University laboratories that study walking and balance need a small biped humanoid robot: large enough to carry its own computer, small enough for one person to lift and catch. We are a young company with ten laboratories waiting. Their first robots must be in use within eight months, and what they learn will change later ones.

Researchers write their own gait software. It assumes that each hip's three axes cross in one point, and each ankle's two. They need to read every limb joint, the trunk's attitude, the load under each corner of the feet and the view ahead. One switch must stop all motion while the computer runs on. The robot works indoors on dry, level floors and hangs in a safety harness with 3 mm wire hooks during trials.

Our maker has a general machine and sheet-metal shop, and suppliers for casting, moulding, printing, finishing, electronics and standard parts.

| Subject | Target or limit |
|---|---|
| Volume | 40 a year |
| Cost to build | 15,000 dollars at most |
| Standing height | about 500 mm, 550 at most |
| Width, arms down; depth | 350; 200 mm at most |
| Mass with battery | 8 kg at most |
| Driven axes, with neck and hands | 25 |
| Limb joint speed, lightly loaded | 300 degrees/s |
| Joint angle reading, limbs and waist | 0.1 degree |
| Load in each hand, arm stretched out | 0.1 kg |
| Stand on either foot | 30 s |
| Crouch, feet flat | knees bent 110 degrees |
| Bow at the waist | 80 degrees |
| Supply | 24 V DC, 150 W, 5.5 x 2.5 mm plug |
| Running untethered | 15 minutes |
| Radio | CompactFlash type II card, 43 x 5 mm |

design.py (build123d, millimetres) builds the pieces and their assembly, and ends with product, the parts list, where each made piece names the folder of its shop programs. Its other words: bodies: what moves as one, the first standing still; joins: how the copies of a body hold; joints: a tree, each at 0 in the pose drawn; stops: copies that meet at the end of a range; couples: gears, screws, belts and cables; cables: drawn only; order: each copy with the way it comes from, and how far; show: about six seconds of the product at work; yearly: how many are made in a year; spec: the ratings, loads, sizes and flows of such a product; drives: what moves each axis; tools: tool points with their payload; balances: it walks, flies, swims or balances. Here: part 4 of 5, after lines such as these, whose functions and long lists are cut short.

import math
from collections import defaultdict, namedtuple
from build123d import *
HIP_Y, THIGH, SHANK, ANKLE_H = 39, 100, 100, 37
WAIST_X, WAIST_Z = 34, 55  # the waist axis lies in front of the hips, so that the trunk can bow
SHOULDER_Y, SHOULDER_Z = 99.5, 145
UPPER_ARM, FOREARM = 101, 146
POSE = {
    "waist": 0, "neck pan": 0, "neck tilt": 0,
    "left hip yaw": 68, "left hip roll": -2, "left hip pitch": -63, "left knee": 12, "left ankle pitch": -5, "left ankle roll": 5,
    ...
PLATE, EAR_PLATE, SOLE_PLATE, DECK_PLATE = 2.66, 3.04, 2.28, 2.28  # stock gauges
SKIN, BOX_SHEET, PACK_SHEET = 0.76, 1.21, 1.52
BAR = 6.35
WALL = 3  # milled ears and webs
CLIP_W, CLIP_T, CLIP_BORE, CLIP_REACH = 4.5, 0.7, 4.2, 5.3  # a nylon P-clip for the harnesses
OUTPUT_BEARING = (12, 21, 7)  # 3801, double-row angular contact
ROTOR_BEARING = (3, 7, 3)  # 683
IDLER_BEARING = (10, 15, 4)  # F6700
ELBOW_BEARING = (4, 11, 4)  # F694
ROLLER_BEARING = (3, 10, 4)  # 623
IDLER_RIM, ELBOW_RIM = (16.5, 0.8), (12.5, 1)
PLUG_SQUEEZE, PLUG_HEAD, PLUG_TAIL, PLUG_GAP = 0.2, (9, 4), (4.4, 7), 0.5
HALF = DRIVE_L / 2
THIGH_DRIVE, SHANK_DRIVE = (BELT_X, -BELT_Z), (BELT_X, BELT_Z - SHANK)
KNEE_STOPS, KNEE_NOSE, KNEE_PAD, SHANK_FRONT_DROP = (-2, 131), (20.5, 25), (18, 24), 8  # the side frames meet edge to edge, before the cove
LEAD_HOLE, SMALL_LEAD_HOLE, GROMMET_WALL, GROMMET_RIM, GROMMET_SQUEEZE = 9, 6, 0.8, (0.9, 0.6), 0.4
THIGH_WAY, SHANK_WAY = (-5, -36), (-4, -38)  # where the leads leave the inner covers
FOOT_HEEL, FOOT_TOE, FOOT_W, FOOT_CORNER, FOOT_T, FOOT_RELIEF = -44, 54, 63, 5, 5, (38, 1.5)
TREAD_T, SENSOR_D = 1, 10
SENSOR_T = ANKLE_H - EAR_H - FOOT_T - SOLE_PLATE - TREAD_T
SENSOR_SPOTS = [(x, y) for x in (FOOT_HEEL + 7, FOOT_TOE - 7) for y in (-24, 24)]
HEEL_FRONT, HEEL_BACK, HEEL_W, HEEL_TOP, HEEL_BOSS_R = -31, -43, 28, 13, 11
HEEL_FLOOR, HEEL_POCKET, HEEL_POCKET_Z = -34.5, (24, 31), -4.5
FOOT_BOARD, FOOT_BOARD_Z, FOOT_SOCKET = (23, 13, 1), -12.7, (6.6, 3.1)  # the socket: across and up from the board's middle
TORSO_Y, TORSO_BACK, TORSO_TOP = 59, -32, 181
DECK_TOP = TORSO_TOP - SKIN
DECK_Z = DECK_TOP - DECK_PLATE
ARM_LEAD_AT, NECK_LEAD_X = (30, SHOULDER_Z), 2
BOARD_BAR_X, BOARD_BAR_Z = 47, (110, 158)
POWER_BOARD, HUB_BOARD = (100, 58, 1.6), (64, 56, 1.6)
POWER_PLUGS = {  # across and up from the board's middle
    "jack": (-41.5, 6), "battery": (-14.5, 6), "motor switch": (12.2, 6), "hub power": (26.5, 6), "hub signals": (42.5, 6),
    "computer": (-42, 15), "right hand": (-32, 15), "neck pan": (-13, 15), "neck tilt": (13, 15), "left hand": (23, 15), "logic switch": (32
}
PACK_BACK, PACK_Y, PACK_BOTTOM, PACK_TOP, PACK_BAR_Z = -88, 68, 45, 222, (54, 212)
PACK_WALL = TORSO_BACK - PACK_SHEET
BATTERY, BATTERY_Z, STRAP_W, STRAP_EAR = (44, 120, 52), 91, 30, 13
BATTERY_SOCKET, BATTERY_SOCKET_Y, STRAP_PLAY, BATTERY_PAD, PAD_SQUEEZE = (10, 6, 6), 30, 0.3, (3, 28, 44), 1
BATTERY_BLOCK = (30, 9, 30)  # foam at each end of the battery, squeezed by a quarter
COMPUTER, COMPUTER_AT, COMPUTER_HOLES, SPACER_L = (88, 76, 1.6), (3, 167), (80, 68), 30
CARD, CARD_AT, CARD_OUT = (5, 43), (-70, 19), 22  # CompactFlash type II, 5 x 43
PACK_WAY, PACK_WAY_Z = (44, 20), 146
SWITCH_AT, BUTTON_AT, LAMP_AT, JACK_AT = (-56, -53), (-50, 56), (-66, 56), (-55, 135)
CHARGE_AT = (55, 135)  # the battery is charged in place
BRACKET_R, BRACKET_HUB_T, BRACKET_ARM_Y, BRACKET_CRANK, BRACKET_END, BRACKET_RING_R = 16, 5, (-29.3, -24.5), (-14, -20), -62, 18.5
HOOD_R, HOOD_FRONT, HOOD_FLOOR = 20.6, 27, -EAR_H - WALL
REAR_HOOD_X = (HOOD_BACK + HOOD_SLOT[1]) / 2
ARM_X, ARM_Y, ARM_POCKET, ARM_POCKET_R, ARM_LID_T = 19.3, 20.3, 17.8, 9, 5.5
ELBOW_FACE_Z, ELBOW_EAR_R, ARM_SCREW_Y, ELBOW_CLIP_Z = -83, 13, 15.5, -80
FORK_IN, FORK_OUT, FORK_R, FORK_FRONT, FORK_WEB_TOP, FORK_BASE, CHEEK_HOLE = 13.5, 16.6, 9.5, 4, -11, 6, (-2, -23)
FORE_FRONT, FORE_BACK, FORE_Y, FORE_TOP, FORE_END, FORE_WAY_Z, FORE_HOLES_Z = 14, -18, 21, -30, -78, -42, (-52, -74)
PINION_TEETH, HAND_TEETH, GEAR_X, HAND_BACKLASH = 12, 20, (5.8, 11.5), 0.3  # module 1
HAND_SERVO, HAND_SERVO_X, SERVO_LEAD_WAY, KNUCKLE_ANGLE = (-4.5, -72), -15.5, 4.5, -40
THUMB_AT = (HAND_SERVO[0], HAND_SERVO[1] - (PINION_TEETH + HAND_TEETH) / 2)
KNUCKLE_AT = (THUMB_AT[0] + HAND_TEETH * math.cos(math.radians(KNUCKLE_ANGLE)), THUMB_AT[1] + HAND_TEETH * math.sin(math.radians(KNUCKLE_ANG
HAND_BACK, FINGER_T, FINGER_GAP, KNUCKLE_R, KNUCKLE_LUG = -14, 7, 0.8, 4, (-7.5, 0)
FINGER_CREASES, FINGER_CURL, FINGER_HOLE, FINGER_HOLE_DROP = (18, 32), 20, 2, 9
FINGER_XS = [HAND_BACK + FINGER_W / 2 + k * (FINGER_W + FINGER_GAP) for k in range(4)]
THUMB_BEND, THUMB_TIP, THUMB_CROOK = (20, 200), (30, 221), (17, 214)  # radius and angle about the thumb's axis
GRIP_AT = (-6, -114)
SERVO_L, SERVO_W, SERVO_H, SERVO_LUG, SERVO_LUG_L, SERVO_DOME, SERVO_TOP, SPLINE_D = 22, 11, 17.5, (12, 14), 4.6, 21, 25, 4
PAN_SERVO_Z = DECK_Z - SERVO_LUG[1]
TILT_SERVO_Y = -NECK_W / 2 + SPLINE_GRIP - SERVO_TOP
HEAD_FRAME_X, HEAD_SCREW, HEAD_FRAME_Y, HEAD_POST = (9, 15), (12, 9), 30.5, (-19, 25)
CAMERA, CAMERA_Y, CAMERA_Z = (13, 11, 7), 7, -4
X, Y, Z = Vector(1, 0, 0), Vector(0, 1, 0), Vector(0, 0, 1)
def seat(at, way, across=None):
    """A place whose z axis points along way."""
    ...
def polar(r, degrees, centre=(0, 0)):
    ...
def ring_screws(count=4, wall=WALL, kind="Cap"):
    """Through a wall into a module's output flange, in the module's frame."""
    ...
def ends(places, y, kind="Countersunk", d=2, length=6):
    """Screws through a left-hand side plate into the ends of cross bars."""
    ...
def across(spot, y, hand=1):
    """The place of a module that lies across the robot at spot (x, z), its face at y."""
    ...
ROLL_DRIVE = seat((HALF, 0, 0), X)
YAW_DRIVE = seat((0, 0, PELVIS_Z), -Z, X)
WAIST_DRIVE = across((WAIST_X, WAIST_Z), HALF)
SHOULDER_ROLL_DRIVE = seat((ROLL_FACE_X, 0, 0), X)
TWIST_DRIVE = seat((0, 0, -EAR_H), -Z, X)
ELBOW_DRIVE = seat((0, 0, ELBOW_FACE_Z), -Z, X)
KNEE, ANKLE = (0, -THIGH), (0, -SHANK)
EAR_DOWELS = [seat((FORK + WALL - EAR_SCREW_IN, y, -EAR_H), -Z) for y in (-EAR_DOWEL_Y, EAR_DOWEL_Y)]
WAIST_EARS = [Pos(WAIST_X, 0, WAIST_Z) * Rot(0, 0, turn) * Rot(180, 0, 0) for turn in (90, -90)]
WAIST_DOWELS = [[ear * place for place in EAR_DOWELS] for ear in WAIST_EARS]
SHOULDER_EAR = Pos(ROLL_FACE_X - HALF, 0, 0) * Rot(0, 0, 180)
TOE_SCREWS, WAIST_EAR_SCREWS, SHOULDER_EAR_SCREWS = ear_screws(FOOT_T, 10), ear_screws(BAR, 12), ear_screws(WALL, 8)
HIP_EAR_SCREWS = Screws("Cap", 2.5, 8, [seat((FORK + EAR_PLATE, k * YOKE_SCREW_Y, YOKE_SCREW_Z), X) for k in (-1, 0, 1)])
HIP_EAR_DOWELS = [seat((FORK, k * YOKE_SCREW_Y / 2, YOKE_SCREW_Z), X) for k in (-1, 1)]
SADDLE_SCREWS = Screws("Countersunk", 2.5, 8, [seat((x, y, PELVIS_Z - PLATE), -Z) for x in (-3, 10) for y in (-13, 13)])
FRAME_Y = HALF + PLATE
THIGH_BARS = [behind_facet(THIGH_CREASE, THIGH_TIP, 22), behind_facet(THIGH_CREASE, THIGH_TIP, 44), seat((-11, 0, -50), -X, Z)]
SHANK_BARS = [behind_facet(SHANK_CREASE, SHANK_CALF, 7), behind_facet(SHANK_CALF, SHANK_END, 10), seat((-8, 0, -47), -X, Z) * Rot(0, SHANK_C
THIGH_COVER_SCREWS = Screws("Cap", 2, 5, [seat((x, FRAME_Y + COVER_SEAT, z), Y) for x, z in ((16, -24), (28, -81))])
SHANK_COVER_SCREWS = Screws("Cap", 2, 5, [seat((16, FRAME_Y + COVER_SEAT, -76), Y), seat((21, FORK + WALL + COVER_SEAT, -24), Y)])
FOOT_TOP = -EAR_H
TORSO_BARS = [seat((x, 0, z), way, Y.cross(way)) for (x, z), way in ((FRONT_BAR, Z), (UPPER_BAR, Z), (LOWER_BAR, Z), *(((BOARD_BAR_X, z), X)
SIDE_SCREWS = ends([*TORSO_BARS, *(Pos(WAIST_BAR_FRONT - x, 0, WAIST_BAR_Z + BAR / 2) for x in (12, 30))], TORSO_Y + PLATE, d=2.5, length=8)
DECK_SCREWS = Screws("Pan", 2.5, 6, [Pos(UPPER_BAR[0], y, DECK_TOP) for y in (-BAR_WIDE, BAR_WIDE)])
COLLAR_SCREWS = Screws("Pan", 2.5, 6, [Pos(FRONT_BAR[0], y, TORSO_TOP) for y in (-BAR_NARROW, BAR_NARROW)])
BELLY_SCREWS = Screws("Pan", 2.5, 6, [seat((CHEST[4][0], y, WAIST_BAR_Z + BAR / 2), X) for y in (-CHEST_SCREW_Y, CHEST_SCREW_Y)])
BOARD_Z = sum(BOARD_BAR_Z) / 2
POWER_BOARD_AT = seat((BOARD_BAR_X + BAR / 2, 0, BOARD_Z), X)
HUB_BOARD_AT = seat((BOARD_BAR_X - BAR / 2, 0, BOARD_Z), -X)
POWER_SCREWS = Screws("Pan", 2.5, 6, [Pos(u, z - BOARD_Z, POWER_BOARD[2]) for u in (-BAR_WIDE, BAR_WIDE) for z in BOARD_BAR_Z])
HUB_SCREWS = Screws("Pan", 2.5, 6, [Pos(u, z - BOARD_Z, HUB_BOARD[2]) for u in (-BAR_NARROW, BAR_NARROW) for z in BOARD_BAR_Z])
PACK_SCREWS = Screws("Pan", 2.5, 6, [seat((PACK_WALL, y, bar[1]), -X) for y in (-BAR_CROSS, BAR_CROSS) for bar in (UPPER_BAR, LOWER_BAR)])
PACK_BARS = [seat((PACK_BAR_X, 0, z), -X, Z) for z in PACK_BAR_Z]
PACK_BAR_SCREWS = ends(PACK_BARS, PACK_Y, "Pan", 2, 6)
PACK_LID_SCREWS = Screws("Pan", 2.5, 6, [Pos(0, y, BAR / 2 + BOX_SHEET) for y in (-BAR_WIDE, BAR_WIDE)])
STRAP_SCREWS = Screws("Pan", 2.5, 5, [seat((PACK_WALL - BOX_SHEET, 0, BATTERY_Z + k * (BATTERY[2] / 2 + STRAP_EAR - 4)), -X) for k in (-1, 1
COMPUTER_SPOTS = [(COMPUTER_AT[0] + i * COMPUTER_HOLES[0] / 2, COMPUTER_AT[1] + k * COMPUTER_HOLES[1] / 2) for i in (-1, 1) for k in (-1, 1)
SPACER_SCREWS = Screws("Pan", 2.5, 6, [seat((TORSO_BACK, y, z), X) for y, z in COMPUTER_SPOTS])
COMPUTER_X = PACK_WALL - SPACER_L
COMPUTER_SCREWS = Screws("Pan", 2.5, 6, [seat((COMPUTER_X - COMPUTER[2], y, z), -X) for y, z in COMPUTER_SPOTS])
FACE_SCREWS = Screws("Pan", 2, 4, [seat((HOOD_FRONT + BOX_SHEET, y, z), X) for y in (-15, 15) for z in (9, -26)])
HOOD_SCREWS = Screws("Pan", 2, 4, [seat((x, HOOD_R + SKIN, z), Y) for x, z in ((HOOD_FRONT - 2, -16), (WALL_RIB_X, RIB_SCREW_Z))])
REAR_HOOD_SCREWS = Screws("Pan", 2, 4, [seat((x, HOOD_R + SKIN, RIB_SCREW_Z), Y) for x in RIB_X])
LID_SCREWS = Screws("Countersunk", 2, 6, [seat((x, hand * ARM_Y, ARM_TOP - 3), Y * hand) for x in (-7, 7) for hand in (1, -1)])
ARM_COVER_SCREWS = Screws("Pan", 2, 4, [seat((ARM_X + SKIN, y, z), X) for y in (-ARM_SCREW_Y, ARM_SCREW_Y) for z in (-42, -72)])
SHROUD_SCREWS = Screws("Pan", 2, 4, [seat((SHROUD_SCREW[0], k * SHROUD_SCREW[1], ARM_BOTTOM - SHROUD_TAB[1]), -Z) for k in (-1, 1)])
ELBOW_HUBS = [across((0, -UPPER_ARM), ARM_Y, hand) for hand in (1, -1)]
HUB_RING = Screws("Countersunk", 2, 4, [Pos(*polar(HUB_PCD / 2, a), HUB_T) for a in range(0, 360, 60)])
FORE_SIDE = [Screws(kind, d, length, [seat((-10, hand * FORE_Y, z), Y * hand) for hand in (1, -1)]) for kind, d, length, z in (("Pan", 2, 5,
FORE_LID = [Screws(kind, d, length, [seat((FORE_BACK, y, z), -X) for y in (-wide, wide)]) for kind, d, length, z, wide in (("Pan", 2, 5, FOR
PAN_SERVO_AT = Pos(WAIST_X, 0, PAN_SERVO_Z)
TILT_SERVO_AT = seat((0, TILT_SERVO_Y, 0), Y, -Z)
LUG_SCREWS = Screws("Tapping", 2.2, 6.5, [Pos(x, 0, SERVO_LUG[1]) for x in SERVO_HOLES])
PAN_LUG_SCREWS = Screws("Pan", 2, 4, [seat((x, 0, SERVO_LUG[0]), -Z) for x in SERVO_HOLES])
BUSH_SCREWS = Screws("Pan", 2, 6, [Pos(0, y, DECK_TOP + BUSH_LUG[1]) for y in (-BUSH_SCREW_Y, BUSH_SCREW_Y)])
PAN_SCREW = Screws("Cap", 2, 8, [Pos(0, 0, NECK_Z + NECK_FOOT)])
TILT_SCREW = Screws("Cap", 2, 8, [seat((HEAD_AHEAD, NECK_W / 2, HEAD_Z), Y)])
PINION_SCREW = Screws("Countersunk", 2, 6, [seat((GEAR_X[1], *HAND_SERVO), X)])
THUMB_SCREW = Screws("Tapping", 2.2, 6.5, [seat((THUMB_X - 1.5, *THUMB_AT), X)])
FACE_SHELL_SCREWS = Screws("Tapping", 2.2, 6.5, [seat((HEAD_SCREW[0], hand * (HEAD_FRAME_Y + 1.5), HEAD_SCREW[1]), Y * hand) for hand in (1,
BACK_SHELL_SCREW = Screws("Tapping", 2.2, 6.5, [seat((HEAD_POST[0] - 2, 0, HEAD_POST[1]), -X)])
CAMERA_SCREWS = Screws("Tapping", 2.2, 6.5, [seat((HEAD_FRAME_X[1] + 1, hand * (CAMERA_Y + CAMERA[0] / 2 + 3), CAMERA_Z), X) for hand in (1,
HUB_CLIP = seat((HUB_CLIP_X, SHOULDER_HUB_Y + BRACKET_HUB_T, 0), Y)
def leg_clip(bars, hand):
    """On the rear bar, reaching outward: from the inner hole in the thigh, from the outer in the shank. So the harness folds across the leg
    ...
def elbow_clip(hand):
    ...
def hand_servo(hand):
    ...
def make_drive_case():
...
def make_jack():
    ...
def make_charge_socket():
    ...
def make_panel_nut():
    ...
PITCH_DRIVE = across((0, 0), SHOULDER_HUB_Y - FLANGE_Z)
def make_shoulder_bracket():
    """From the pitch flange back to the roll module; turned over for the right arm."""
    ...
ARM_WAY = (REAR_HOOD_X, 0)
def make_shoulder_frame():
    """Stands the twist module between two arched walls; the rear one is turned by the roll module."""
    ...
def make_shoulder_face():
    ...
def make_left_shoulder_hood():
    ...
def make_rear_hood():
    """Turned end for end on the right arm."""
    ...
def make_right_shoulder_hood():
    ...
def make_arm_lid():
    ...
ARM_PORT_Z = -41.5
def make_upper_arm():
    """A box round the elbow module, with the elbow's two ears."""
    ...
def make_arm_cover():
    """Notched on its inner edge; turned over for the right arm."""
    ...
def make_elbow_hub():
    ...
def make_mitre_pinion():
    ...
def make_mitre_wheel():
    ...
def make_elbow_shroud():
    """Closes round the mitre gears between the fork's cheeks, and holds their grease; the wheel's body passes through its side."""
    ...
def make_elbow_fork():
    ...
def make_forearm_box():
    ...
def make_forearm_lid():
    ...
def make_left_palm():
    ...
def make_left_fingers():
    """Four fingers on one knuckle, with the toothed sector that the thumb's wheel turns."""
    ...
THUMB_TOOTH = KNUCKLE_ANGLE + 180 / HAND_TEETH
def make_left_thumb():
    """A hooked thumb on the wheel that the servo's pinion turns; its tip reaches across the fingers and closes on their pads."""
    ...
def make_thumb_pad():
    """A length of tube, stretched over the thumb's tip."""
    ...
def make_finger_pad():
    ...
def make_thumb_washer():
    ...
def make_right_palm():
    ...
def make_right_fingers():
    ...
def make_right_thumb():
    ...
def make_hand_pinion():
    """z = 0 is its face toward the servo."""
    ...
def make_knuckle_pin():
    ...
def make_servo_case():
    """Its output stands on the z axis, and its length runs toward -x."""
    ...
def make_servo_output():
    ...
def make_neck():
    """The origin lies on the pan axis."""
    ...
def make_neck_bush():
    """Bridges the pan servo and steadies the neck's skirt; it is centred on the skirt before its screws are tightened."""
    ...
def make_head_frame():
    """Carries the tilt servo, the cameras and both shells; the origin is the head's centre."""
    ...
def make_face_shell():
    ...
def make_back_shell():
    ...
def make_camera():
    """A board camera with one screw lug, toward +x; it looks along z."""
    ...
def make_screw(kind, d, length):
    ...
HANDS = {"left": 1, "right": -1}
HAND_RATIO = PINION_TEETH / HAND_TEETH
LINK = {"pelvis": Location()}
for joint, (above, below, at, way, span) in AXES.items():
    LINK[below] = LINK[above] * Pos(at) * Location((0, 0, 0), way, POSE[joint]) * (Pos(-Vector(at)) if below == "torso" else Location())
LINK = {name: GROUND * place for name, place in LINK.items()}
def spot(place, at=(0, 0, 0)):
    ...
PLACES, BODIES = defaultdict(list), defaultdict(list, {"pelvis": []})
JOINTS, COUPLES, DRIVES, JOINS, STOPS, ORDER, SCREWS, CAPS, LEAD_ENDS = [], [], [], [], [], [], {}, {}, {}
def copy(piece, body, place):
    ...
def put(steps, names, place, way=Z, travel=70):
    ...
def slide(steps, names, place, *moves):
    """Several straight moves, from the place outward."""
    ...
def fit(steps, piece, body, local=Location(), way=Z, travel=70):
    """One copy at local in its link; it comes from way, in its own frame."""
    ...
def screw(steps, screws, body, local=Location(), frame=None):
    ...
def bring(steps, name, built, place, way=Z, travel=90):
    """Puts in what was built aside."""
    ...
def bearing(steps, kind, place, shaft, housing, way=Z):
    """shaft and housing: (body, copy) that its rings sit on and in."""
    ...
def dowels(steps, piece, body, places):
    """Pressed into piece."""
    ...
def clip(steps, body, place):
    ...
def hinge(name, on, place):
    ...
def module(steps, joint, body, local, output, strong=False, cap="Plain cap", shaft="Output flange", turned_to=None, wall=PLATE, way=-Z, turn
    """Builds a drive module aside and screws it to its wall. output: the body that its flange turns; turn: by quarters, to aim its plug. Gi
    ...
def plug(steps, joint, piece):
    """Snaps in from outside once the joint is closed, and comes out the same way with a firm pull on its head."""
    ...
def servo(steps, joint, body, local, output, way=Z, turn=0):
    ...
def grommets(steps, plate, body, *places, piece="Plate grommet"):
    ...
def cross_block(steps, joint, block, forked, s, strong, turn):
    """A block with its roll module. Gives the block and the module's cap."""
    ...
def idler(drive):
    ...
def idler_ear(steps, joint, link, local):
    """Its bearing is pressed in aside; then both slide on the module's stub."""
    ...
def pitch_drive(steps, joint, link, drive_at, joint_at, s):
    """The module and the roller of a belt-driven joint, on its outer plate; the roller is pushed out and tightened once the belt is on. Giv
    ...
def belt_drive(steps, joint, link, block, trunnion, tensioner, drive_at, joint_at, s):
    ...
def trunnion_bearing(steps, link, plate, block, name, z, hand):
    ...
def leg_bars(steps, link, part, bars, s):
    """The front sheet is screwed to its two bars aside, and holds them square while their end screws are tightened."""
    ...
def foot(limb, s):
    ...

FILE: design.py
def leg(limb, s):
    yoke, hip, thigh, shank, ankle = (f"{limb} {n}" for n in ("yoke", "hip block", "thigh", "shank", "ankle block"))
    title, out = limb.title(), Y * s
    built = []
    fork = fit(built, "Hip yoke", yoke)
    rings = bearing(built, "Idler", LINK[hip] * idler(ROLL_DRIVE), (hip, None), (yoke, fork), -Z)
    dowels(built, fork, yoke, HIP_EAR_DOWELS)
    bring(ORDER, yoke, built, LINK[yoke], -Z, 70)
    screw(ORDER, ring_screws(), yoke, YAW_DRIVE)
    built = []
    hip_block, cap = cross_block(built, f"{limb} hip roll", hip, yoke, s, True, 90)
    JOINS.append([rings[0], cap, "glue"])
    bring(ORDER, hip, built, LINK[yoke], X)
    fit(ORDER, "Hip ear", yoke, way=X)
    screw(ORDER, ring_screws(8, EAR_PLATE), yoke, ROLL_DRIVE)
    screw(ORDER, HIP_EAR_SCREWS, yoke)
    plug(ORDER, f"{limb} hip roll", "Long plug")

    built = []
    outer_plate = fit(built, f"{title} thigh outer plate", thigh)
    trunnion_bearing(built, thigh, outer_plate, hip, hip_block, 0, s)
    roller = pitch_drive(built, f"{limb} hip pitch", thigh, THIGH_DRIVE, (0, 0), s)
    knee_cap, _ = module(built, f"{limb} knee", thigh, across(KNEE, HALF, s), shank, True, "Idler cap", turned_to=LINK[shank] * across((0, 0), HALF, s))
    leg_bars(built, thigh, "Thigh", THIGH_BARS, s)
    bring(ORDER, f"{thigh} outer side", built, LINK[thigh], out)
    built = []
    plate = fit(built, f"{title} thigh inner plate", thigh)
    trunnion_bearing(built, thigh, plate, hip, hip_block, 0, -s)
    grommets(built, plate, thigh, across(THIGH_WAY, FRAME_Y, -s))
    bring(ORDER, f"{thigh} inner side", built, LINK[thigh], -out)
    screw(ORDER, ends(THIGH_BARS, FRAME_Y).handed(-s), thigh)
    plug(ORDER, f"{limb} hip pitch", "Long plug")
    belt_drive(ORDER, f"{limb} hip pitch", thigh, hip, hip_block, roller, THIGH_DRIVE, (0, 0), s)

    whole_foot, ankle_block = foot(limb, s)
    built = []
    outer_frame = fit(built, f"{title} shank outer frame", shank)
    trunnion_bearing(built, shank, outer_frame, ankle, ankle_block, -SHANK, s)
    roller = pitch_drive(built, f"{limb} ankle pitch", shank, SHANK_DRIVE, ANKLE, s)
    leg_bars(built, shank, "Shank", SHANK_BARS, s)
    bring(ORDER, f"{shank} outer side", built, LINK[shank], out)
    screw(ORDER, ring_screws(8), shank, across((0, 0), HALF, s))
    bring(ORDER, f"{limb} foot", whole_foot, LINK[shank], -out)
    built = []
    frame = fit(built, f"{title} shank inner frame", shank)
    trunnion_bearing(built, shank, frame, ankle, ankle_block, -SHANK, -s)
    grommets(built, frame, shank, across(SHANK_WAY, FRAME_Y, -s))
    bearing(built, "Idler", LINK[shank] * idler(across((0, 0), HALF, s)), (thigh, knee_cap), (shank, frame), -Z)
    bring(ORDER, f"{shank} inner side", built, LINK[shank], [out * -9, Z * 20, X * 70])
    screw(ORDER, ends(SHANK_BARS, FRAME_Y).handed(-s), shank)
    for joint in ("knee", "ankle pitch"):
        plug(ORDER, f"{limb} {joint}", "Long plug")
    belt_drive(ORDER, f"{limb} ankle pitch", shank, ankle, ankle_block, roller, SHANK_DRIVE, ANKLE, s)
    STOPS.extend({"joint": f"{limb} knee", "at": at - POSE[f"{limb} knee"], "between": [outer_frame, outer_plate]} for at in KNEE_STOPS)

    for link, part, screws in ((shank, "shank", SHANK_COVER_SCREWS), (thigh, "thigh", THIGH_COVER_SCREWS)):
        for face, hand in HANDS.items():
            moves = [Y * hand * 6, Z * 25, Y * hand * 40] if link == shank and hand != s else [Y * hand * 50]
            slide(ORDER, [copy(f"{face.title()} {part} cover", link, LINK[link])], LINK[link], *moves)
            screw(ORDER, screws.handed(hand), link)


def hand(limb, s):
    body, title, steps = f"{limb} forearm", limb.title(), []
    pinion, thumb, fingers = (f"{limb} {n}" for n in ("hand pinion", "thumb", "fingers"))
    palm = fit(steps, f"{title} palm", body)
    turn = s * (((90 - THUMB_TOOTH) % (360 / HAND_TEETH)) / HAND_RATIO + 180 / PINION_TEETH)  # a gap of the pinion meets the wheel's tooth
    servo(steps, f"{limb} hand", body, hand_servo(s), pinion, turn=turn)
    screw(steps, LUG_SCREWS, body, hand_servo(s))
    for name, at, way in ((thumb, THUMB_AT, X * s), (fingers, KNUCKLE_AT, -X * s)):
        LINK[name] = LINK[body]
        hinge(name, body, LINK[body] * seat((0, s * at[0], at[1]), way))
    sector = fit(steps, f"{title} fingers", fingers, way=-Z)
    for x in FINGER_XS:
        JOINS.append([fit(steps, "Finger pad", fingers, seat((x, s * (KNUCKLE_AT[0] - FINGER_T / 2), KNUCKLE_AT[1] - sum(FINGER_CREASES) / 2), Y * -s), travel=10), sector, "glue"])
    JOINS.append([fit(steps, "Knuckle pin", body, seat((HAND_BACK, s * KNUCKLE_AT[0], KNUCKLE_AT[1]), X)), palm, "glue"])
    driver = copy("Hand pinion", pinion, LINK[body] * seat((GEAR_X[0], s * HAND_SERVO[0], HAND_SERVO[1]), X, -Z) * Rot(0, 0, turn))
    put(steps, [driver], LINK[body], X)
    screw(steps, PINION_SCREW.handed(s), pinion, frame=LINK[body])
    wheel = fit(steps, f"{title} thumb", thumb, way=X)
    y, z = polar(*THUMB_TIP, THUMB_AT)
    JOINS.append([fit(steps, "Thumb pad", thumb, seat((0, s * y, z), X), -Z, 30), wheel, "press"])
    fit(steps, "Thumb washer", body, THUMB_SCREW.handed(s).seats[0] * Pos(0, 0, -0.3))
    screw(steps, THUMB_SCREW.handed(s), body)
    COUPLES.extend([{"follows": thumb, "drive": f"{limb} hand", "ratio": HAND_RATIO, "between": [wheel, driver]}, {"follows": fingers, "drive": thumb, "ratio": 1, "between": [sector, wheel]}])
    return steps, palm


def arm(limb, s):
    shoulder, housing, upper, fore = (f"{limb} {n}" for n in ("shoulder", "shoulder housing", "upper arm", "forearm"))
    over = Rot(90 - 90 * s, 0, 0)
    fit(ORDER, "Shoulder bracket", shoulder, over, Y)
    screw(ORDER, ring_screws(4, BRACKET_HUB_T), shoulder, over * PITCH_DRIVE)
    clip(ORDER, shoulder, over * HUB_CLIP)
    module(ORDER, f"{limb} shoulder roll", shoulder, SHOULDER_ROLL_DRIVE, housing, cap="Idler cap", turned_to=LINK[housing] * SHOULDER_ROLL_DRIVE, turn=-90)
    built = []
    grommets(built, fit(built, "Shoulder frame", housing), housing, seat((*ARM_WAY, HOOD_FLOOR), -Z))
    bring(ORDER, f"{limb} shoulder frame", built, LINK[housing], X, 110)
    screw(ORDER, ring_screws(kind="Countersunk"), housing, SHOULDER_ROLL_DRIVE)
    dowels(ORDER, idler_ear(ORDER, f"{limb} shoulder roll", housing, SHOULDER_EAR), housing, [SHOULDER_EAR * place for place in EAR_DOWELS])
    screw(ORDER, SHOULDER_EAR_SCREWS, housing, SHOULDER_EAR)
    plug(ORDER, f"{limb} shoulder roll", "Long plug")
    module(ORDER, f"{limb} arm twist", housing, TWIST_DRIVE, upper, turned_to=LINK[upper] * TWIST_DRIVE, wall=WALL, way=[Z * -6.5, Y * -s * 60])
    plug(ORDER, f"{limb} arm twist", "Short plug")
    fit(ORDER, f"{limb.title()} shoulder hood", housing, way=X)
    screw(ORDER, HOOD_SCREWS.handed(s), housing)
    fit(ORDER, "Rear hood", housing, Location() if s > 0 else Pos(2 * REAR_HOOD_X, 0, 0) * Rot(0, 0, 180), X * -s)
    screw(ORDER, REAR_HOOD_SCREWS.handed(s), housing)
    fit(ORDER, "Shoulder face", housing, way=X)
    screw(ORDER, FACE_SCREWS, housing)
    fit(ORDER, "Arm lid", upper, way=-Z)
    screw(ORDER, ring_screws(), upper, TWIST_DRIVE)

    lower = []
    fork = fit(lower, "Elbow fork", fore)
    fit(lower, "Elbow shroud", upper, way=X, travel=40)
    wheel = copy("Mitre wheel", fore, LINK[fore] * seat((0, 0, 0), Y, Z * -1))
    slide(lower, [wheel], LINK[upper], Y * -5, Z * 40)
    inner = [bearing(lower, "Elbow", LINK[fore] * across((0, 0), FORK_OUT + ELBOW_RIM[1], k) * Rot(180, 0, 0), (upper, None), (fore, seat_of), -Z)[0] for k, seat_of in ((1, wheel), (-1, fork))]
    fit(lower, "Forearm box", fore, way=X)
    screw(lower, FORE_SIDE[0], fore)
    built, palm = hand(limb, s)
    bring(lower, f"{limb} hand", built, LINK[fore], -Z)
    screw(lower, FORE_SIDE[1], fore)
    grommets(lower, fit(lower, "Forearm lid", fore, way=-X), fore, seat((FORE_BACK, 0, FORE_WAY_Z), -X), piece="Small grommet")
    for screws in FORE_LID:
        screw(lower, screws, fore)

    built, pinion = [], f"{limb} elbow pinion"
    grommets(built, fit(built, "Upper arm", upper), upper, across((0, ARM_PORT_Z), ARM_Y, s), piece="Small grommet")
    drive = LINK[upper] * ELBOW_DRIVE
    hinge(pinion, upper, drive)
    phase = drive * Rot(0, 0, POSE[f"{limb} elbow"])
    _, shaft = module(built, f"{limb} elbow", upper, ELBOW_DRIVE, pinion, shaft="Elbow shaft", turned_to=phase, turn=90 * s)
    plug(built, f"{limb} elbow", "Short plug")
    clip(built, upper, elbow_clip(s))
    gear = copy("Mitre pinion", pinion, phase * Pos(0, 0, UPPER_ARM + ELBOW_FACE_Z) * Rot(180, 0, 0))
    put(built, [gear], drive)
    bring(built, fore, lower, LINK[upper], -Z)
    for place, ring in zip(ELBOW_HUBS, inner):
        JOINS.append([ring, fit(built, "Elbow hub", upper, place), "press"])
        screw(built, HUB_RING, upper, place)
    screw(built, SHROUD_SCREWS, upper)
    fit(built, "Arm cover", upper, Location() if s > 0 else Pos(2 * ARM_X + SKIN, 0, 0) * Rot(0, 0, 180), X * s)
    screw(built, ARM_COVER_SCREWS, upper)
    bring(ORDER, f"{limb} arm", built, LINK[housing], [Z * -6, X * 50 + Y * s * 60])
    screw(ORDER, LID_SCREWS, upper)
    JOINS.extend([[gear, shaft, "press"], [wheel, fork, "glue"]])  # their flats carry the torque
    COUPLES.append({"follows": pinion, "drive": f"{limb} elbow", "ratio": 1, "between": [gear, wheel]})
    return {"on": palm, "at": spot(LINK[fore], (0, s * GRIP_AT[0], GRIP_AT[1])), "payload_kg": 0.1}


def backpack():
    steps = []
    frame = fit(steps, "Backpack frame", "torso")
    nuts = [copy("Clinch nut", "torso", LINK["torso"] * seat((TORSO_BACK, 0, p.position.Z), X)) for p in STRAP_SCREWS.seats]
    put(steps, nuts, LINK["torso"], X)
    JOINS.extend([nut, frame, "press"] for nut in nuts)
    put(steps, [copy("Spacer", "torso", LINK["torso"] * seat((PACK_WALL, y, z), -X)) for y, z in COMPUTER_SPOTS], LINK["torso"], -X)
    screw(steps, SPACER_SCREWS, "torso")
    for s in HANDS.values():
        place = Pos(PACK_WALL - BATTERY[0] / 2, s * (PACK_Y - PACK_SHEET - BATTERY_BLOCK[1] / 2), BATTERY_Z)
        JOINS.append([fit(steps, "Battery block", "torso", place, Y * -s, 30), frame, "glue"])
    bring(ORDER, "backpack", steps, LINK["torso"], -X)
    screw(ORDER, PACK_SCREWS, "torso")
    fit(ORDER, "Battery", "torso", Pos(PACK_WALL - BATTERY[0] / 2, 0, BATTERY_Z), -X)
    built = []
    strap = fit(built, "Battery strap", "torso")
    JOINS.append([fit(built, "Battery pad", "torso", Pos(STRAP_X + BATTERY_PAD[0] / 2, 0, BATTERY_Z), X), strap, "glue"])
    bring(ORDER, "battery strap", built, LINK["torso"], -X)
    screw(ORDER, STRAP_SCREWS, "torso")
    computer = fit(ORDER, "Computer", "torso", seat((COMPUTER_X, *COMPUTER_AT), -X, -Y))
    screw(ORDER, COMPUTER_SCREWS, "torso")
    built = []  # the lid comes off with its bars and switches, by the four screws in the backpack's sides
    lid = fit(built, "Backpack lid", "torso")
    for piece, place in (
        ("Supply jack", seat((PACK_BACK, *JACK_AT), -X)), ("Charge socket", seat((PACK_BACK, *CHARGE_AT), -X)), ("Logic switch", Pos(*BUTTON_AT, PACK_TOP)), ("Lamp", Pos(*LAMP_AT, PACK_TOP)),
    ):
        fit(built, piece, "torso", place)
        fit(built, "Panel nut", "torso", place * Pos(0, 0, -BOX_SHEET) * Rot(180, 0, 0), travel=40)
    JOINS.append([fit(built, "Motor switch", "torso", Pos(*SWITCH_AT, PACK_TOP) * Rot(0, 0, 90)), lid, "press"])
    fit(built, "Backpack bar", "torso", PACK_BARS[0], -Z)
    slide(built, [copy("Backpack bar", "torso", LINK["torso"] * PACK_BARS[1])], LINK["torso"], Z * -20, X * 70)
    screw(built, PACK_LID_SCREWS.at(*PACK_BARS), "torso")
    bring(ORDER, "backpack lid", built, LINK["torso"], -X)
    for s in HANDS.values():
        screw(ORDER, PACK_BAR_SCREWS.handed(s), "torso")
    JOINS.append([fit(ORDER, "Radio card", "torso", Pos(*CARD_AT, CARD_FOOT)), computer, "press"])  # the socket's contacts grip it and a hand pulls it out


def head():
    steps = []
    fit(steps, "Head frame", "head")
    servo(steps, "neck tilt", "head", TILT_SERVO_AT, "neck")
    screw(steps, LUG_SCREWS, "head", TILT_SERVO_AT)
    put(steps, [copy("Camera", "head", LINK["head"] * seat((HEAD_FRAME_X[1], s * CAMERA_Y, CAMERA_Z), X, Y * s)) for s in HANDS.values()], LINK["head"], X)
    screw(steps, CAMERA_SCREWS, "head")
    return steps


def boards():
    steps = []
    fit(steps, "Power board", "torso", POWER_BOARD_AT)
    put(steps, [copy("Torso bar", "torso", LINK["torso"] * bar) for bar in TORSO_BARS[3:]], LINK["torso"], -X)
    screw(steps, POWER_SCREWS, "torso", POWER_BOARD_AT)
    fit(steps, "Hub board", "torso", HUB_BOARD_AT)
    screw(steps, HUB_SCREWS, "torso", HUB_BOARD_AT)
    return steps


def trunk():
    fit(ORDER, "Pelvis plate", "pelvis")
    built = []
    fit(built, "Waist saddle", "pelvis")
    module(built, "waist", "pelvis", WAIST_DRIVE, "torso", True, "Idler cap", turned_to=LINK["torso"] * WAIST_DRIVE)
    bring(ORDER, "waist", built, LINK["pelvis"])
    screw(ORDER, SADDLE_SCREWS, "pelvis")
    for limb, s in HANDS.items():
        module(ORDER, f"{limb} hip yaw", "pelvis", Pos(0, s * HIP_Y, 0) * YAW_DRIVE, f"{limb} yoke", turned_to=LINK[f"{limb} yoke"] * YAW_DRIVE, turn=180)
        plug(ORDER, f"{limb} hip yaw", "Short plug")
    ears = [fit(ORDER, "Drive ear", "torso", WAIST_EARS[0], X)]
    screw(ORDER, ring_screws(8), "torso", WAIST_DRIVE)
    ears.append(idler_ear(ORDER, "waist", "torso", WAIST_EARS[1]))
    plug(ORDER, "waist", "Long plug")
    for ear, pair in zip(ears, WAIST_DOWELS):
        dowels(ORDER, ear, "torso", pair)
    fit(ORDER, "Waist bar", "torso")
    screw(ORDER, WAIST_EAR_SCREWS.at(*WAIST_EARS), "torso")
    for limb, s in HANDS.items():
        leg(limb, s)
    for limb, s in HANDS.items():
        built = []
        grommets(built, fit(built, f"{limb.title()} torso side", "torso"), "torso", across(ARM_LEAD_AT, TORSO_Y + PLATE, s))
        pitch = across((0, SHOULDER_Z), TORSO_Y, s)
        module(built, f"{limb} shoulder pitch", "torso", pitch, f"{limb} shoulder", turned_to=LINK[f"{limb} shoulder"] * Rot(90 - 90 * s, 0, 0) * PITCH_DRIVE, turn=180)
        plug(built, f"{limb} shoulder pitch", "Short plug")
        bring(ORDER, f"{limb} torso side", built, LINK["torso"], Y * s)
        if s > 0:
            put(ORDER, [copy("Torso bar", "torso", LINK["torso"] * bar) for bar in TORSO_BARS[:3]], LINK["torso"], -Y, 130)
            bring(ORDER, "boards", boards(), LINK["torso"], X)
        screw(ORDER, SIDE_SCREWS.handed(s), "torso")
    built = []
    grommets(built, fit(built, "Deck", "torso"), "torso", Pos(NECK_LEAD_X, 0, DECK_TOP))
    servo(built, "neck pan", "torso", PAN_SERVO_AT, "neck", -Z)
    screw(built, PAN_LUG_SCREWS, "torso", PAN_SERVO_AT)
    fit(built, "Neck bush", "torso", Pos(WAIST_X, 0, 0))
    screw(built, BUSH_SCREWS, "torso", Pos(WAIST_X, 0, 0))
    bring(ORDER, "deck", built, LINK["torso"])
    screw(ORDER, DECK_SCREWS, "torso")
    fit(ORDER, "Chest cover", "torso", way=X)
    screw(ORDER, COLLAR_SCREWS, "torso")
    screw(ORDER, BELLY_SCREWS, "torso")
    fit(ORDER, "Neck", "neck")
    screw(ORDER, PAN_SCREW, "neck")
    bring(ORDER, "head", head(), LINK["head"], -Y)
    screw(ORDER, TILT_SCREW, "neck")
    fit(ORDER, "Face shell", "head", way=X)
    screw(ORDER, FACE_SHELL_SCREWS, "head")
    fit(ORDER, "Back shell", "head", way=-X)
    screw(ORDER, BACK_SHELL_SCREW, "head")
    hands = [arm(limb, s) for limb, s in HANDS.items()]
    backpack()
    return hands


TOOLS = trunk()


def copies(piece, shape=None):
    shape = shape or make_screw(*SCREWS[piece][:3])
    return [place * shape for place in PLACES[piece]]


# ================================================================ cables
# Each limb is one bus. Its harness has two 20 AWG cores for the motors and three of 28 AWG for LOGIC and the RS-485 pair; an arm's has three more for the hand's servo.
# Each module's lead (22 and 30 AWG) is spliced into it; leads are threaded from their free ends. A lead is drawn as far as its splice
# The pelvis's three modules have leads and hub ports of their own.
HARNESS, LEAD, POWER_WIRE, WIRE, SERVO_WIRE, RIBBON, FILM = 4.2, 2.8, 2, 1.6, 1, 0.6, 0.4  # POWER_WIRE is 18 AWG
# Free lengths, the same on both sides, and in brackets the length pulled tight at the worst end of the joint's range
YAW_LOOP, WAIST_LOOP = 120, 115  # from the pelvis to the hub board (100 and 86, in a full bow)
ROLL_LOOP, KNEE_LOOP, HEEL_LOOP = 90, 120, 120  # hip block to thigh clip (82), thigh clip to shank clip (94), shank clip to heel (105)
GREY, RED, BLACK = "#b8b8b4 rubber", "#b02a22 rubber", "black rubber"
CABLES = []


def run(body, s, *points):
    return [(body, LINK[body] * Pos(x, s * y, z)) for x, y, z in points]


def cable(d, stops, finish=GREY):
    at = [place.position for body, place in stops]
    legs = [(b - a).normalized() for a, b in zip(at, at[1:])]
    ways = [legs[0], *((a + b).normalized() for a, b in zip(legs, legs[1:])), legs[-1]]
    CABLES.append({"d": d, "finish": finish, "through": [[body, spot(place), [round(v, 4) for v in w]] for (body, place), w in zip(stops, ways)]})


def side_by_side(d, stops, finishes):
    for k, finish in enumerate(finishes):
        cable(d, [(body, place * Pos(0, (k - (len(finishes) - 1) / 2) * (d + 0.1), 0)) for body, place in stops], finish)


def cut_to(length, *stops):
    """A free loop of this length between its first and last stops; it bulges more or less to suit the pose."""
    at = [place.position for body, place in stops]
    chord, bulge = [at[0] + (at[-1] - at[0]) * (k / (len(at) - 1)) for k in range(len(at))], 1
    for _ in range(50):
        points = [c + (p - c) * bulge for p, c in zip(at, chord)]
        bulge *= length / sum((b - a).length for a, b in zip(points, points[1:]))
    return [(body, Pos(point)) for (body, place), point in zip(stops, points)]


def in_clip(body, place, way):
    """Both ends of a clip's ring, in the order of way, which is given in the body's frame."""
    ring = [place * Pos(CLIP_REACH, k * CLIP_W / 2, CLIP_BORE / 2 + CLIP_T) for k in (-1, 1)]
    return [(body, LINK[body] * Pos(end.position)) for end in sorted(ring, key=lambda end: end.position.dot(way))]


HUB_X = BOARD_BAR_X - BAR / 2 - HUB_BOARD[2] - 6


def to_hub(s, y, z):
    return run("torso", s, (HUB_X, y, z), (HUB_X - 3, y, z))


def to_power(name):
    """Over the boards' upper edges to a plug on the power board's face."""
    (y, v), x = POWER_PLUGS[name], BOARD_BAR_X + BAR / 2 + POWER_BOARD[2]
    z = BOARD_Z + v
    return run("torso", 1, (x, y, z), (x + 8, y, z), (x + 15, y, z + 3), (x + 17, y, max(z + 9, 160)), (x + 9, y, 167.3), (x - 6, y, 167.5))


def through_plate(link, s, way, lane=0):
    """From under an inner cover back in between the plates. lane: 1 or -1 where two leads share the grommet."""
    return run(link, s, (way[0], -HALF - PLATE / 2, way[1] + lane * (LEAD + 0.2) / 2))

def leg_cables(limb, s):
    """The harness is held at the hub board and by a clip in thigh and shank, and ends at the shank's. One lead goes on to the foot; its plug has a second tail, to the sole's board."""
    yoke, hip, thigh, shank, ankle, foot = (f"{limb} {n}" for n in ("yoke", "hip block", "thigh", "shank", "ankle block", "foot"))
    yaw_plug, roll_plug, pitch_plug, knee_plug, ankle_plug, heel_plug = (LEAD_ENDS[f"{limb} {n}"] for n in ("hip yaw", "hip roll", "hip pitch", "knee", "ankle pitch", "ankle roll"))
    belly = run("torso", s, (21, 20, 118), (5, 22, 112), (-9, 33, 105), (-11, 50, 96))
    hip_loop = [*run("pelvis", s, (-8, 66, 82), (-8, 72, 63)), *run(yoke, s, (-2, 33, 37), (-20, 29, 21), (-30, 22, 4))]
    back = run(thigh, s, (-30, 8, -14), (-24, -3, -31))
    thigh_clip, shank_clip = (in_clip(link, leg_clip(bars, s), -Z) for link, bars in ((thigh, THIGH_BARS), (shank, SHANK_BARS)))
    hollow = [*run(thigh, s, (-18, -8.5, -64), (-21, -12.5, -75), (-23, -16.5, -86), (-22.5, -18, -98)), *run(shank, s, (-16, -17.5, -13), (-7, -14.5, -20), (0, -6.5, -24), (1.5, 4, -27.5), (-2.5, 13.5, -33.5))]
    cable(HARNESS, [*to_hub(s, 20, 120), *belly, *hip_loop, *back, thigh_clip[0], *cut_to(KNEE_LOOP, thigh_clip[1], *hollow, shank_clip[0]), shank_clip[1]])
    port = to_hub(s, 13, 120)
    waist_loop = [*run("pelvis", s, (19, 42, 95)), *run("torso", s, (15, 44, 108), (2, 43, 116), (-10, 34, 119), (-9, 20, 121), (3, 13, 121), (18, 13, 120))]
    cable(LEAD, [yaw_plug[0], *cut_to(YAW_LOOP, yaw_plug[1], *waist_loop, port[1]), port[0]])
    under_hip = [*run(hip, s, (-30, -1, -22), (-24, -2, -34), (-10, -4, -38)), *run(thigh, s, (-29, -7, -20), (-21, -8, -32))]
    cable(LEAD, [roll_plug[0], *cut_to(ROLL_LOOP, roll_plug[1], *under_hip, thigh_clip[0])])
    cable(LEAD, [*pitch_plug, *run(thigh, s, (4, -31, -48), (-2, -30.5, -42)), *through_plate(thigh, s, THIGH_WAY), *run(thigh, s, (-8, -13, -35), (-14, -8, -39)), thigh_clip[0]])
    under_cover = [*run(thigh, s, (-14, -30, -101)), *run(shank, s, (-15.5, -30, -11.5), (-12, -30, -17.5), (-5.5, -31, -19.5), (0.5, -31, -22.5), (2.5, -30.5, -29.5), (-1, -27.5, -34.5))]
    cable(LEAD, [*knee_plug, *under_cover, *through_plate(shank, s, SHANK_WAY, 1), *run(shank, s, (-3, -12, -35), (-3, 3, -35), (-6, 13, -37)), shank_clip[0]])
    cable(LEAD, [*ankle_plug, *run(shank, s, (5, -31, -48), (-1, -29.5, -43)), *through_plate(shank, s, SHANK_WAY, -1), *run(shank, s, (-4, -10, -38.5), (-6, 11, -39)), shank_clip[0]])
    behind_heel = [*run(shank, s, (-23, 19, -55), (-30, 27, -66), (-38, 35, -78)), *run(foot, s, (-48, 32, 12), (-57, 21, 4), (-56, 6, 1))]
    cable(LEAD, [*heel_plug, *cut_to(HEEL_LOOP, *run(foot, s, (HEEL_BACK - SKIN - GROMMET_RIM[1], 0, 0)), *behind_heel[::-1], shank_clip[1])])
    board = HEEL_FLOOR - FOOT_BOARD[2]
    y, z = -FOOT_SOCKET[0], FOOT_BOARD_Z + FOOT_SOCKET[1]
    cable(RIBBON, [*run(ankle, 1, (-37.5, *polar(PLUG_HEAD[0] / 2, -45))), *run(foot, 1, (-38.5, 5, -7), (-40, 2.5, -10.5), (-41.5, -2, -10.5), (-41, y + 1, z), (board - 3, y, z), (board, y, z))])
    gap = FOOT_TOP - FOOT_T - SENSOR_T / 2
    for x, y in SENSOR_SPOTS:
        k = math.copysign(1, y)
        cable(FILM, run(
            foot, 1, (x, y - k * SENSOR_D / 2, gap), (x - math.copysign(4, x), k * 10, gap), (min(x + 8, 0), k * 2, gap), (SENSOR_WAY[0] + 6, k / 2, gap + 0.2),
            (SENSOR_WAY[0] + 2, k / 2, gap + 0.8), (SENSOR_WAY[0], k / 2, gap + 3), (SENSOR_WAY[0], k / 2, -20), (board, k * 2, FOOT_BOARD_Z - 4),
        ), "#c08a3e plastic")


def arm_cables(limb, s):
    """Loops give each joint its range: 95 from the torso to the clip on the shoulder's hub, where 76 is needed, and 100 from the elbow's clip to the forearm."""
    shoulder, housing, upper, fore = (f"{limb} {n}" for n in ("shoulder", "shoulder housing", "upper arm", "forearm"))
    x, z = ARM_LEAD_AT
    chest = run("torso", s, (26, 18, 147), (x - 2, 38, z), (x, TORSO_Y - 4, z), (x, TORSO_Y + 4, z))
    pitch_loop = run("torso", s, (33, 71, 139), (37, 73.5, 127), (30, 74, 114), (16, 74, 114), (11, 73, 127), (17, 71.5, 141))
    bracket = run(shoulder, s, (12, -28, 14), (-2, -27, 21), (-25, -26.5, 22), (-55, -26, 21.5))
    roll_loop = [*run(shoulder, s, (-72, -26, 18), (-86, -19, 12), (-92, -7, 1)), *run(housing, s, (-88, -4, -13), (-78, -13, -18.5), (-67, -16.2, -18), (-57, -10, -18))]
    floor = run(housing, s, (ARM_WAY[0] - 1, -2, -23), (ARM_WAY[0], 0, -33))
    port = run(upper, s, (0, ARM_Y, ARM_PORT_Z))
    cable(HARNESS, [
        *to_hub(s, 12, 148), *chest, *pitch_loop, *in_clip(shoulder, Rot(90 - 90 * s, 0, 0) * HUB_CLIP, Z), *bracket, *roll_loop, *floor,
        *run(housing, s, (-43, 9, -49)), *run(upper, s, (-22, 35, -60), (-5, 44, -52), (0, 34, ARM_PORT_Z)), *port,
    ])
    cable(LEAD, [*LEAD_ENDS[f"{limb} shoulder pitch"], *run("torso", s, (17, 16.5, 146)), chest[0]])
    cable(LEAD, [*LEAD_ENDS[f"{limb} shoulder roll"], *run(shoulder, s, (-76, -5, 18), (-71, -18, 24)), bracket[-1]])
    cable(LEAD, [*LEAD_ENDS[f"{limb} arm twist"], *run(housing, s, (-14.5, 7.5, 14.5), (-18, 16, 3), (-24, 18.6, -12), (-33, 14, -19.5), (-45, 4, -21)), floor[1]])
    cable(LEAD, [*LEAD_ENDS[f"{limb} elbow"], *run(upper, s, (0, 14, -40.5)), *port])
    side_by_side(SERVO_WIRE, [*to_power(f"{limb} hand"), *run("torso", s, (30, 24, 164)), chest[1]], [GREY] * 3)
    elbow = in_clip(upper, elbow_clip(s), -Z)
    cable(HARNESS, [floor[1], *run(housing, s, (-53, -3, -47), (-53, -8, -64)), *run(upper, s, (-43, -5, -71), (-31, 5, -66), (-23.5, 9.5, -71)), *elbow])
    side_by_side(SERVO_WIRE, [
        elbow[1], *run(upper, s, (-25, 13, -90)),
        *run(fore, s, (-34, 18, -1), (-43, 15, -16), (-43, 2, -28), (-38, -10, -38), (-29, -7, -43), (-23, 0, FORE_WAY_Z), (FORE_BACK, 0, FORE_WAY_Z), (-14, -1.5, -44)),
        *run(fore, s, *((HAND_SERVO_X + 1.5, HAND_SERVO[0], z) for z in (-49, HAND_SERVO[1] + SERVO_L - SERVO_W / 2))),
    ], [GREY] * 3)


for limb, s in HANDS.items():
    leg_cables(limb, s)
    arm_cables(limb, s)
WAIST_PORT = to_hub(-1, 6, 120)
BEHIND_WAIST = [*run("pelvis", 1, (16, -27, 61), (9, -21, 71)), *run("torso", 1, (-2, -13, 81), (-8, -10, 93), (-5, -7, 106), (5, -6, 116), (19, -6, 120))]
cable(LEAD, [LEAD_ENDS["waist"][0], *cut_to(WAIST_LOOP, LEAD_ENDS["waist"][1], *BEHIND_WAIST, WAIST_PORT[1]), WAIST_PORT[0]])

NAPE = [*run("head", 1, (-14, 0, -22), (-23, 0, -30)), *run("torso", 1, (NECK_LEAD_X + 5, 0, 190), (NECK_LEAD_X, 0, DECK_Z + 1), (NECK_LEAD_X + 2, 3, 170))]
cable(WIRE, [*run("head", 1, (0, TILT_SERVO_Y + 3, -SERVO_W / 2), (-1, TILT_SERVO_Y + 4, -12), (-7, -13, -18)), *NAPE, *run("torso", 1, (16, 10, 166)), *to_power("neck tilt")[::-1]], BLACK)
cable(WIRE, [*run("torso", 1, (WAIST_X + SERVO_W / 2 - SERVO_L, 0, PAN_SERVO_Z + 3), (12, -3, 167), (13, -10, 167), (24, -12, 168)), *to_power("neck pan")[::-1]], BLACK)
for s in HANDS.values():
    cable(WIRE, [*run("head", s, (19, 3, CAMERA_Z - CAMERA[1] / 2), (17, 3, -14), (11, 3.5, -16), (4, 7, -17), (-6, 6, -19)), *NAPE, *run("torso", s, (14, 3, 154)), *to_hub(s, 3, 148)[::-1]], BLACK)

BATTERY_X, BATTERY_TOP = PACK_WALL - BATTERY[0] / 2, BATTERY_Z + BATTERY[2] / 2 + BATTERY_SOCKET[2]
side_by_side(WIRE, run("torso", 1, (PACK_BACK + 13, *CHARGE_AT), (-67, 55, 135), (-57, 48, 137), (BATTERY_X, 34, 133), (BATTERY_X, BATTERY_SOCKET_Y, BATTERY_TOP)), [BLACK, GREY, RED])
for name, lane, points in (
    ("battery", -14, [(BATTERY_X, -BATTERY_SOCKET_Y, BATTERY_TOP), (-53, -28, 131), (-45, -18, 139)]),
    ("jack", -18, [(PACK_BACK + 13, *JACK_AT), (-66, -54, 135), (-54, -46, 141), (-44, -25, 146)]),
    ("motor switch", -10, [(*SWITCH_AT, PACK_TOP - 17), (-55, -52, 190), (-48, -30, 162), (-42, -14, 148)]),
    ("logic switch", 10, [(*BUTTON_AT, PACK_TOP - 16), (-50, 55, 192), (-47, 34, 164), (-42, 14, 148)]),
    ("lamp", 6, [(*LAMP_AT, PACK_TOP - 10), (-64, 56, 196), (-52, 40, 170), (-43, 11, 148)]),
    ("computer", -6, [(COMPUTER_X, -20, 140), (-54, -19, 141), (-44, -10, 145)]),
):
    over = (24, POWER_PLUGS[name][0], 168)
    pair = [*run("torso", 1, *points, (TORSO_BACK, lane, PACK_WAY_Z), (-22, lane, 154), (-4, lane + math.copysign(5, lane), 167), over), *to_power(name)[::-1]]
    side_by_side(WIRE if name in ("lamp", "logic switch") else POWER_WIRE, pair, [BLACK, RED])
cable(LEAD, [*run("torso", 1, (COMPUTER_X, 0, 140), (-48, 0, 143), (TORSO_BACK, 0, 143), (0, 0, 134)), *to_hub(1, 0, 120)[::-1]], BLACK)
side_by_side(POWER_WIRE, [*to_power("hub power"), *run("torso", 1, (33, POWER_PLUGS["hub power"][0], 165), (26, 24, 156)), *to_hub(1, 23, 148)[::-1]], [RED, RED, BLACK, BLACK])
cable(LEAD, [*to_power("hub signals"), *run("torso", 1, (33, POWER_PLUGS["hub signals"][0], 163), (24, 38, 150), (23, 32, 130)), *to_hub(1, 26, 120)[::-1]], BLACK)


if __name__ == "__main__":
    assembly = Compound(children=[
        *copies("Pelvis plate", make_pelvis_plate()),  # Pelvis plate
        *copies("Waist saddle", make_waist_saddle()),  # Waist saddle
        *copies("Drive case", make_drive_case()),  # Drive case
        *copies("Output bearing inner ring", make_inner_ring(OUTPUT_BEARING)),  # Output bearing inner ring
        *copies("Output bearing outer ring", make_outer_ring(OUTPUT_BEARING)),  # Output bearing outer ring
        *copies("Output flange", make_output_flange()),  # Output flange
        *copies("Ring gear", make_ring_gear()),  # Ring gear
        *copies("Planet carrier", make_planet_carrier()),  # Planet carrier
        *copies("Sun gear", make_sun_gear()),  # Sun gear
        *copies("Rotor shaft", make_rotor_shaft()),  # Rotor shaft
        *copies("Strong rotor", make_rotor()),  # Strong rotor
        *copies("Motor shield", make_motor_shield()),  # Motor shield
        *copies("Stator spacer", make_stator_spacer()),  # Stator spacer
        *copies("Wave washer", make_wave_washer()),  # Wave washer
        *copies("Strong stator", make_stator()),  # Strong stator
        *copies("Rear shield", make_rear_shield()),  # Rear shield
        *copies("Encoder magnet", make_encoder_magnet()),  # Encoder magnet
        *copies("Rotor bearing inner ring", make_inner_ring(ROTOR_BEARING)),  # Rotor bearing inner ring
        *copies("Rotor bearing outer ring", make_outer_ring(ROTOR_BEARING)),  # Rotor bearing outer ring
        *copies("Driver board", make_driver_board()),  # Driver board
        *copies("Idler cap", make_idler_cap()),  # Idler cap
        *copies("Module socket", make_module_socket()),  # Module socket
        *copies("Short plug", make_plug("Short plug")),  # Short plug
        *copies("Long plug", make_plug("Long plug")),  # Long plug
        *copies("Heel plug", make_plug("Heel plug")),  # Heel plug
        *copies("Cable clip", make_cable_clip()),  # Cable clip
        *copies("Dowel", make_dowel()),  # Dowel
        *copies("Rotor", make_rotor()),  # Rotor
        *copies("Stator", make_stator()),  # Stator
        *copies("Plain cap", make_plain_cap()),  # Plain cap
        *copies("Drive ear", make_drive_ear()),  # Drive ear
        *copies("Idler bearing inner ring", make_inner_ring(IDLER_BEARING)),  # Idler bearing inner ring
        *copies("Idler bearing outer ring", make_outer_ring(IDLER_BEARING, IDLER_RIM)),  # Idler bearing outer ring
        *copies("Idler ear", make_idler_ear()),  # Idler ear
        *copies("Waist bar", make_waist_bar()),  # Waist bar
        *copies("Hip yoke", make_hip_yoke()),  # Hip yoke
        *copies("Cross block", make_cross_block()),  # Cross block
        *copies("Hip ear", make_hip_ear()),  # Hip ear
        *copies("Left thigh outer plate", make_left_thigh_outer_plate()),  # Left thigh outer plate
        *copies("Leg bar", make_leg_bar()),  # Leg bar
        *copies("Left thigh inner plate", make_left_thigh_inner_plate()),  # Left thigh inner plate
        *copies("Plate grommet", make_plate_grommet()),  # Plate grommet
        *copies("Drive pulley", make_drive_pulley()),  # Drive pulley
        *copies("Belt", make_belt()),  # Belt
        *copies("Joint pulley", make_joint_pulley()),  # Joint pulley
        *copies("Pulley washer", make_pulley_washer()),  # Pulley washer
        *copies("Roller post", make_roller_post()),  # Roller post
        *copies("Roller", make_roller()),  # Roller
        *copies("Roller bearing inner ring", make_inner_ring(ROLLER_BEARING)),  # Roller bearing inner ring
        *copies("Roller bearing outer ring", make_outer_ring(ROLLER_BEARING)),  # Roller bearing outer ring
        *copies("Roller washer", make_roller_washer()),  # Roller washer
        *copies("Roller nut", make_roller_nut()),  # Roller nut
        *copies("Heel post", make_heel_post()),  # Heel post
        *copies("Small grommet", make_small_grommet()),  # Small grommet
        *copies("Foot board", make_foot_board()),  # Foot board
        *copies("Heel lid", make_heel_lid()),  # Heel lid
        *copies("Foot plate", make_foot_plate()),  # Foot plate
        *copies("Force sensor", make_force_sensor()),  # Force sensor
        *copies("Sole plate", make_sole_plate()),  # Sole plate
        *copies("Sole sleeve", make_sole_sleeve()),  # Sole sleeve
        *copies("Tread", make_tread()),  # Tread
        *copies("Left shank outer frame", make_left_shank_outer_frame()),  # Left shank outer frame
        *copies("Left shank inner frame", make_left_shank_inner_frame()),  # Left shank inner frame
        *copies("Shank front", make_shank_front()),  # Shank front
        *copies("Left shank cover", make_left_shank_cover()),  # Left shank cover
        *copies("Right shank cover", make_right_shank_cover()),  # Right shank cover
        *copies("Thigh front", make_thigh_front()),  # Thigh front
        *copies("Left thigh cover", make_left_thigh_cover()),  # Left thigh cover
        *copies("Right thigh cover", make_right_thigh_cover()),  # Right thigh cover
        *copies("Right thigh outer plate", make_right_thigh_outer_plate()),  # Right thigh outer plate
        *copies("Right thigh inner plate", make_right_thigh_inner_plate()),  # Right thigh inner plate
        *copies("Right shank outer frame", make_right_shank_outer_frame()),  # Right shank outer frame
        *copies("Right shank inner frame", make_right_shank_inner_frame()),  # Right shank inner frame
        *copies("Left torso side", make_left_torso_side()),  # Left torso side
        *copies("Torso bar", make_torso_bar()),  # Torso bar
        *copies("Power board", make_power_board()),  # Power board
        *copies("Hub board", make_hub_board()),  # Hub board
        *copies("Right torso side", make_right_torso_side()),  # Right torso side
        *copies("Deck", make_deck()),  # Deck
        *copies("Servo case", make_servo_case()),  # Servo case
        *copies("Servo output", make_servo_output()),  # Servo output
        *copies("Neck bush", make_neck_bush()),  # Neck bush
        *copies("Chest cover", make_chest_cover()),  # Chest cover
        *copies("Neck", make_neck()),  # Neck
        *copies("Head frame", make_head_frame()),  # Head frame
        *copies("Camera", make_camera()),  # Camera
        *copies("Face shell", make_face_shell()),  # Face shell
        *copies("Back shell", make_back_shell()),  # Back shell
        *copies("Shoulder bracket", make_shoulder_bracket()),  # Shoulder bracket
        *copies("Shoulder frame", make_shoulder_frame()),  # Shoulder frame
        *copies("Left shoulder hood", make_left_shoulder_hood()),  # Left shoulder hood
        *copies("Rear hood", make_rear_hood()),  # Rear hood
        *copies("Shoulder face", make_shoulder_face()),  # Shoulder face
        *copies("Arm lid", make_arm_lid()),  # Arm lid
        *copies("Elbow fork", make_elbow_fork()),  # Elbow fork
        *copies("Elbow shroud", make_elbow_shroud()),  # Elbow shroud
        *copies("Mitre wheel", make_mitre_wheel()),  # Mitre wheel
        *copies("Elbow bearing inner ring", make_inner_ring(ELBOW_BEARING)),  # Elbow bearing inner ring
        *copies("Elbow bearing outer ring", make_outer_ring(ELBOW_BEARING, ELBOW_RIM)),  # Elbow bearing outer ring
        *copies("Forearm box", make_forearm_box()),  # Forearm box
        *copies("Left palm", make_left_palm()),  # Left palm
        *copies("Left fingers", make_left_fingers()),  # Left fingers
        *copies("Knuckle pin", make_knuckle_pin()),  # Knuckle pin
        *copies("Hand pinion", make_hand_pinion()),  # Hand pinion
        *copies("Left thumb", make_left_thumb()),  # Left thumb
        *copies("Thumb pad", make_thumb_pad()),  # Thumb pad
        *copies("Finger pad", make_finger_pad()),  # Finger pad
        *copies("Thumb washer", make_thumb_washer()),  # Thumb washer
        *copies("Forearm lid", make_forearm_lid()),  # Forearm lid
        *copies("Upper arm", make_upper_arm()),  # Upper arm
        *copies("Elbow shaft", make_elbow_shaft()),  # Elbow shaft
        *copies("Mitre pinion", make_mitre_pinion()),  # Mitre pinion
        *copies("Elbow hub", make_elbow_hub()),  # Elbow hub
        *copies("Arm cover", make_arm_cover()),  # Arm cover
        *copies("Right shoulder hood", make_right_shoulder_hood()),  # Right shoulder hood
        *copies("Right palm", make_right_palm()),  # Right palm
        *copies("Right fingers", make_right_fingers()),  # Right fingers
        *copies("Right thumb", make_right_thumb()),  # Right thumb
        *copies("Backpack frame", make_backpack_frame()),  # Backpack frame
        *copies("Clinch nut", make_clinch_nut()),  # Clinch nut
        *copies("Spacer", make_spacer()),  # Spacer
        *copies("Battery", make_battery()),  # Battery
        *copies("Battery strap", make_battery_strap()),  # Battery strap
        *copies("Battery pad", make_battery_pad()),  # Battery pad
        *copies("Battery block", make_battery_block()),  # Battery block
        *copies("Computer", make_computer()),  # Computer
        *copies("Backpack lid", make_backpack_lid()),  # Backpack lid
        *copies("Supply jack", make_jack()),  # Supply jack
        *copies("Charge socket", make_charge_socket()),  # Charge socket
        *copies("Panel nut", make_panel_nut()),  # Panel nut
        *copies("Logic switch", make_push_button()),  # Logic switch
        *copies("Lamp", make_lamp()),  # Lamp
        *copies("Motor switch", make_rocker_switch()),  # Motor switch
        *copies("Backpack bar", make_backpack_bar()),  # Backpack bar
        *copies("Radio card", make_radio_card()),  # Radio card
        *copies("Cap screw M2.5x8"),  # Cap screw M2.5x8
        *copies("Cap screw M2x4"),  # Cap screw M2x4
        *copies("Cap screw M2x5"),  # Cap screw M2x5
        *copies("Cap screw M2x6"),  # Cap screw M2x6
        *copies("Cap screw M2x8"),  # Cap screw M2x8
        *copies("Countersunk screw M2.5x10"),  # Countersunk screw M2.5x10
        *copies("Countersunk screw M2.5x12"),  # Countersunk screw M2.5x12
        *copies("Countersunk screw M2.5x8"),  # Countersunk screw M2.5x8
        *copies("Countersunk screw M2x4"),  # Countersunk screw M2x4
        *copies("Countersunk screw M2x6"),  # Countersunk screw M2x6
        *copies("Countersunk screw M2x8"),  # Countersunk screw M2x8
        *copies("Countersunk screw M3x10"),  # Countersunk screw M3x10
        *copies("Countersunk screw M3x6"),  # Countersunk screw M3x6
        *copies("Pan screw M2.5x5"),  # Pan screw M2.5x5
        *copies("Pan screw M2.5x6"),  # Pan screw M2.5x6
        *copies("Pan screw M2x4"),  # Pan screw M2x4
        *copies("Pan screw M2x5"),  # Pan screw M2x5
        *copies("Pan screw M2x6"),  # Pan screw M2x6
        *copies("Pan screw M3x14"),  # Pan screw M3x14
        *copies("Set screw M3x3"),  # Set screw M3x3
        *copies("Tapping screw 2.2x6.5"),  # Tapping screw 2.2x6.5
    ])

SILVER, COVER_PAINT = "#c4c4c0 paint", "#c9c9c5 paint"
ALLOY, HARD_ALLOY, SHEET_ALLOY = "aluminium 6061-T6", "aluminium 7075-T6", "aluminium 5052-H32"
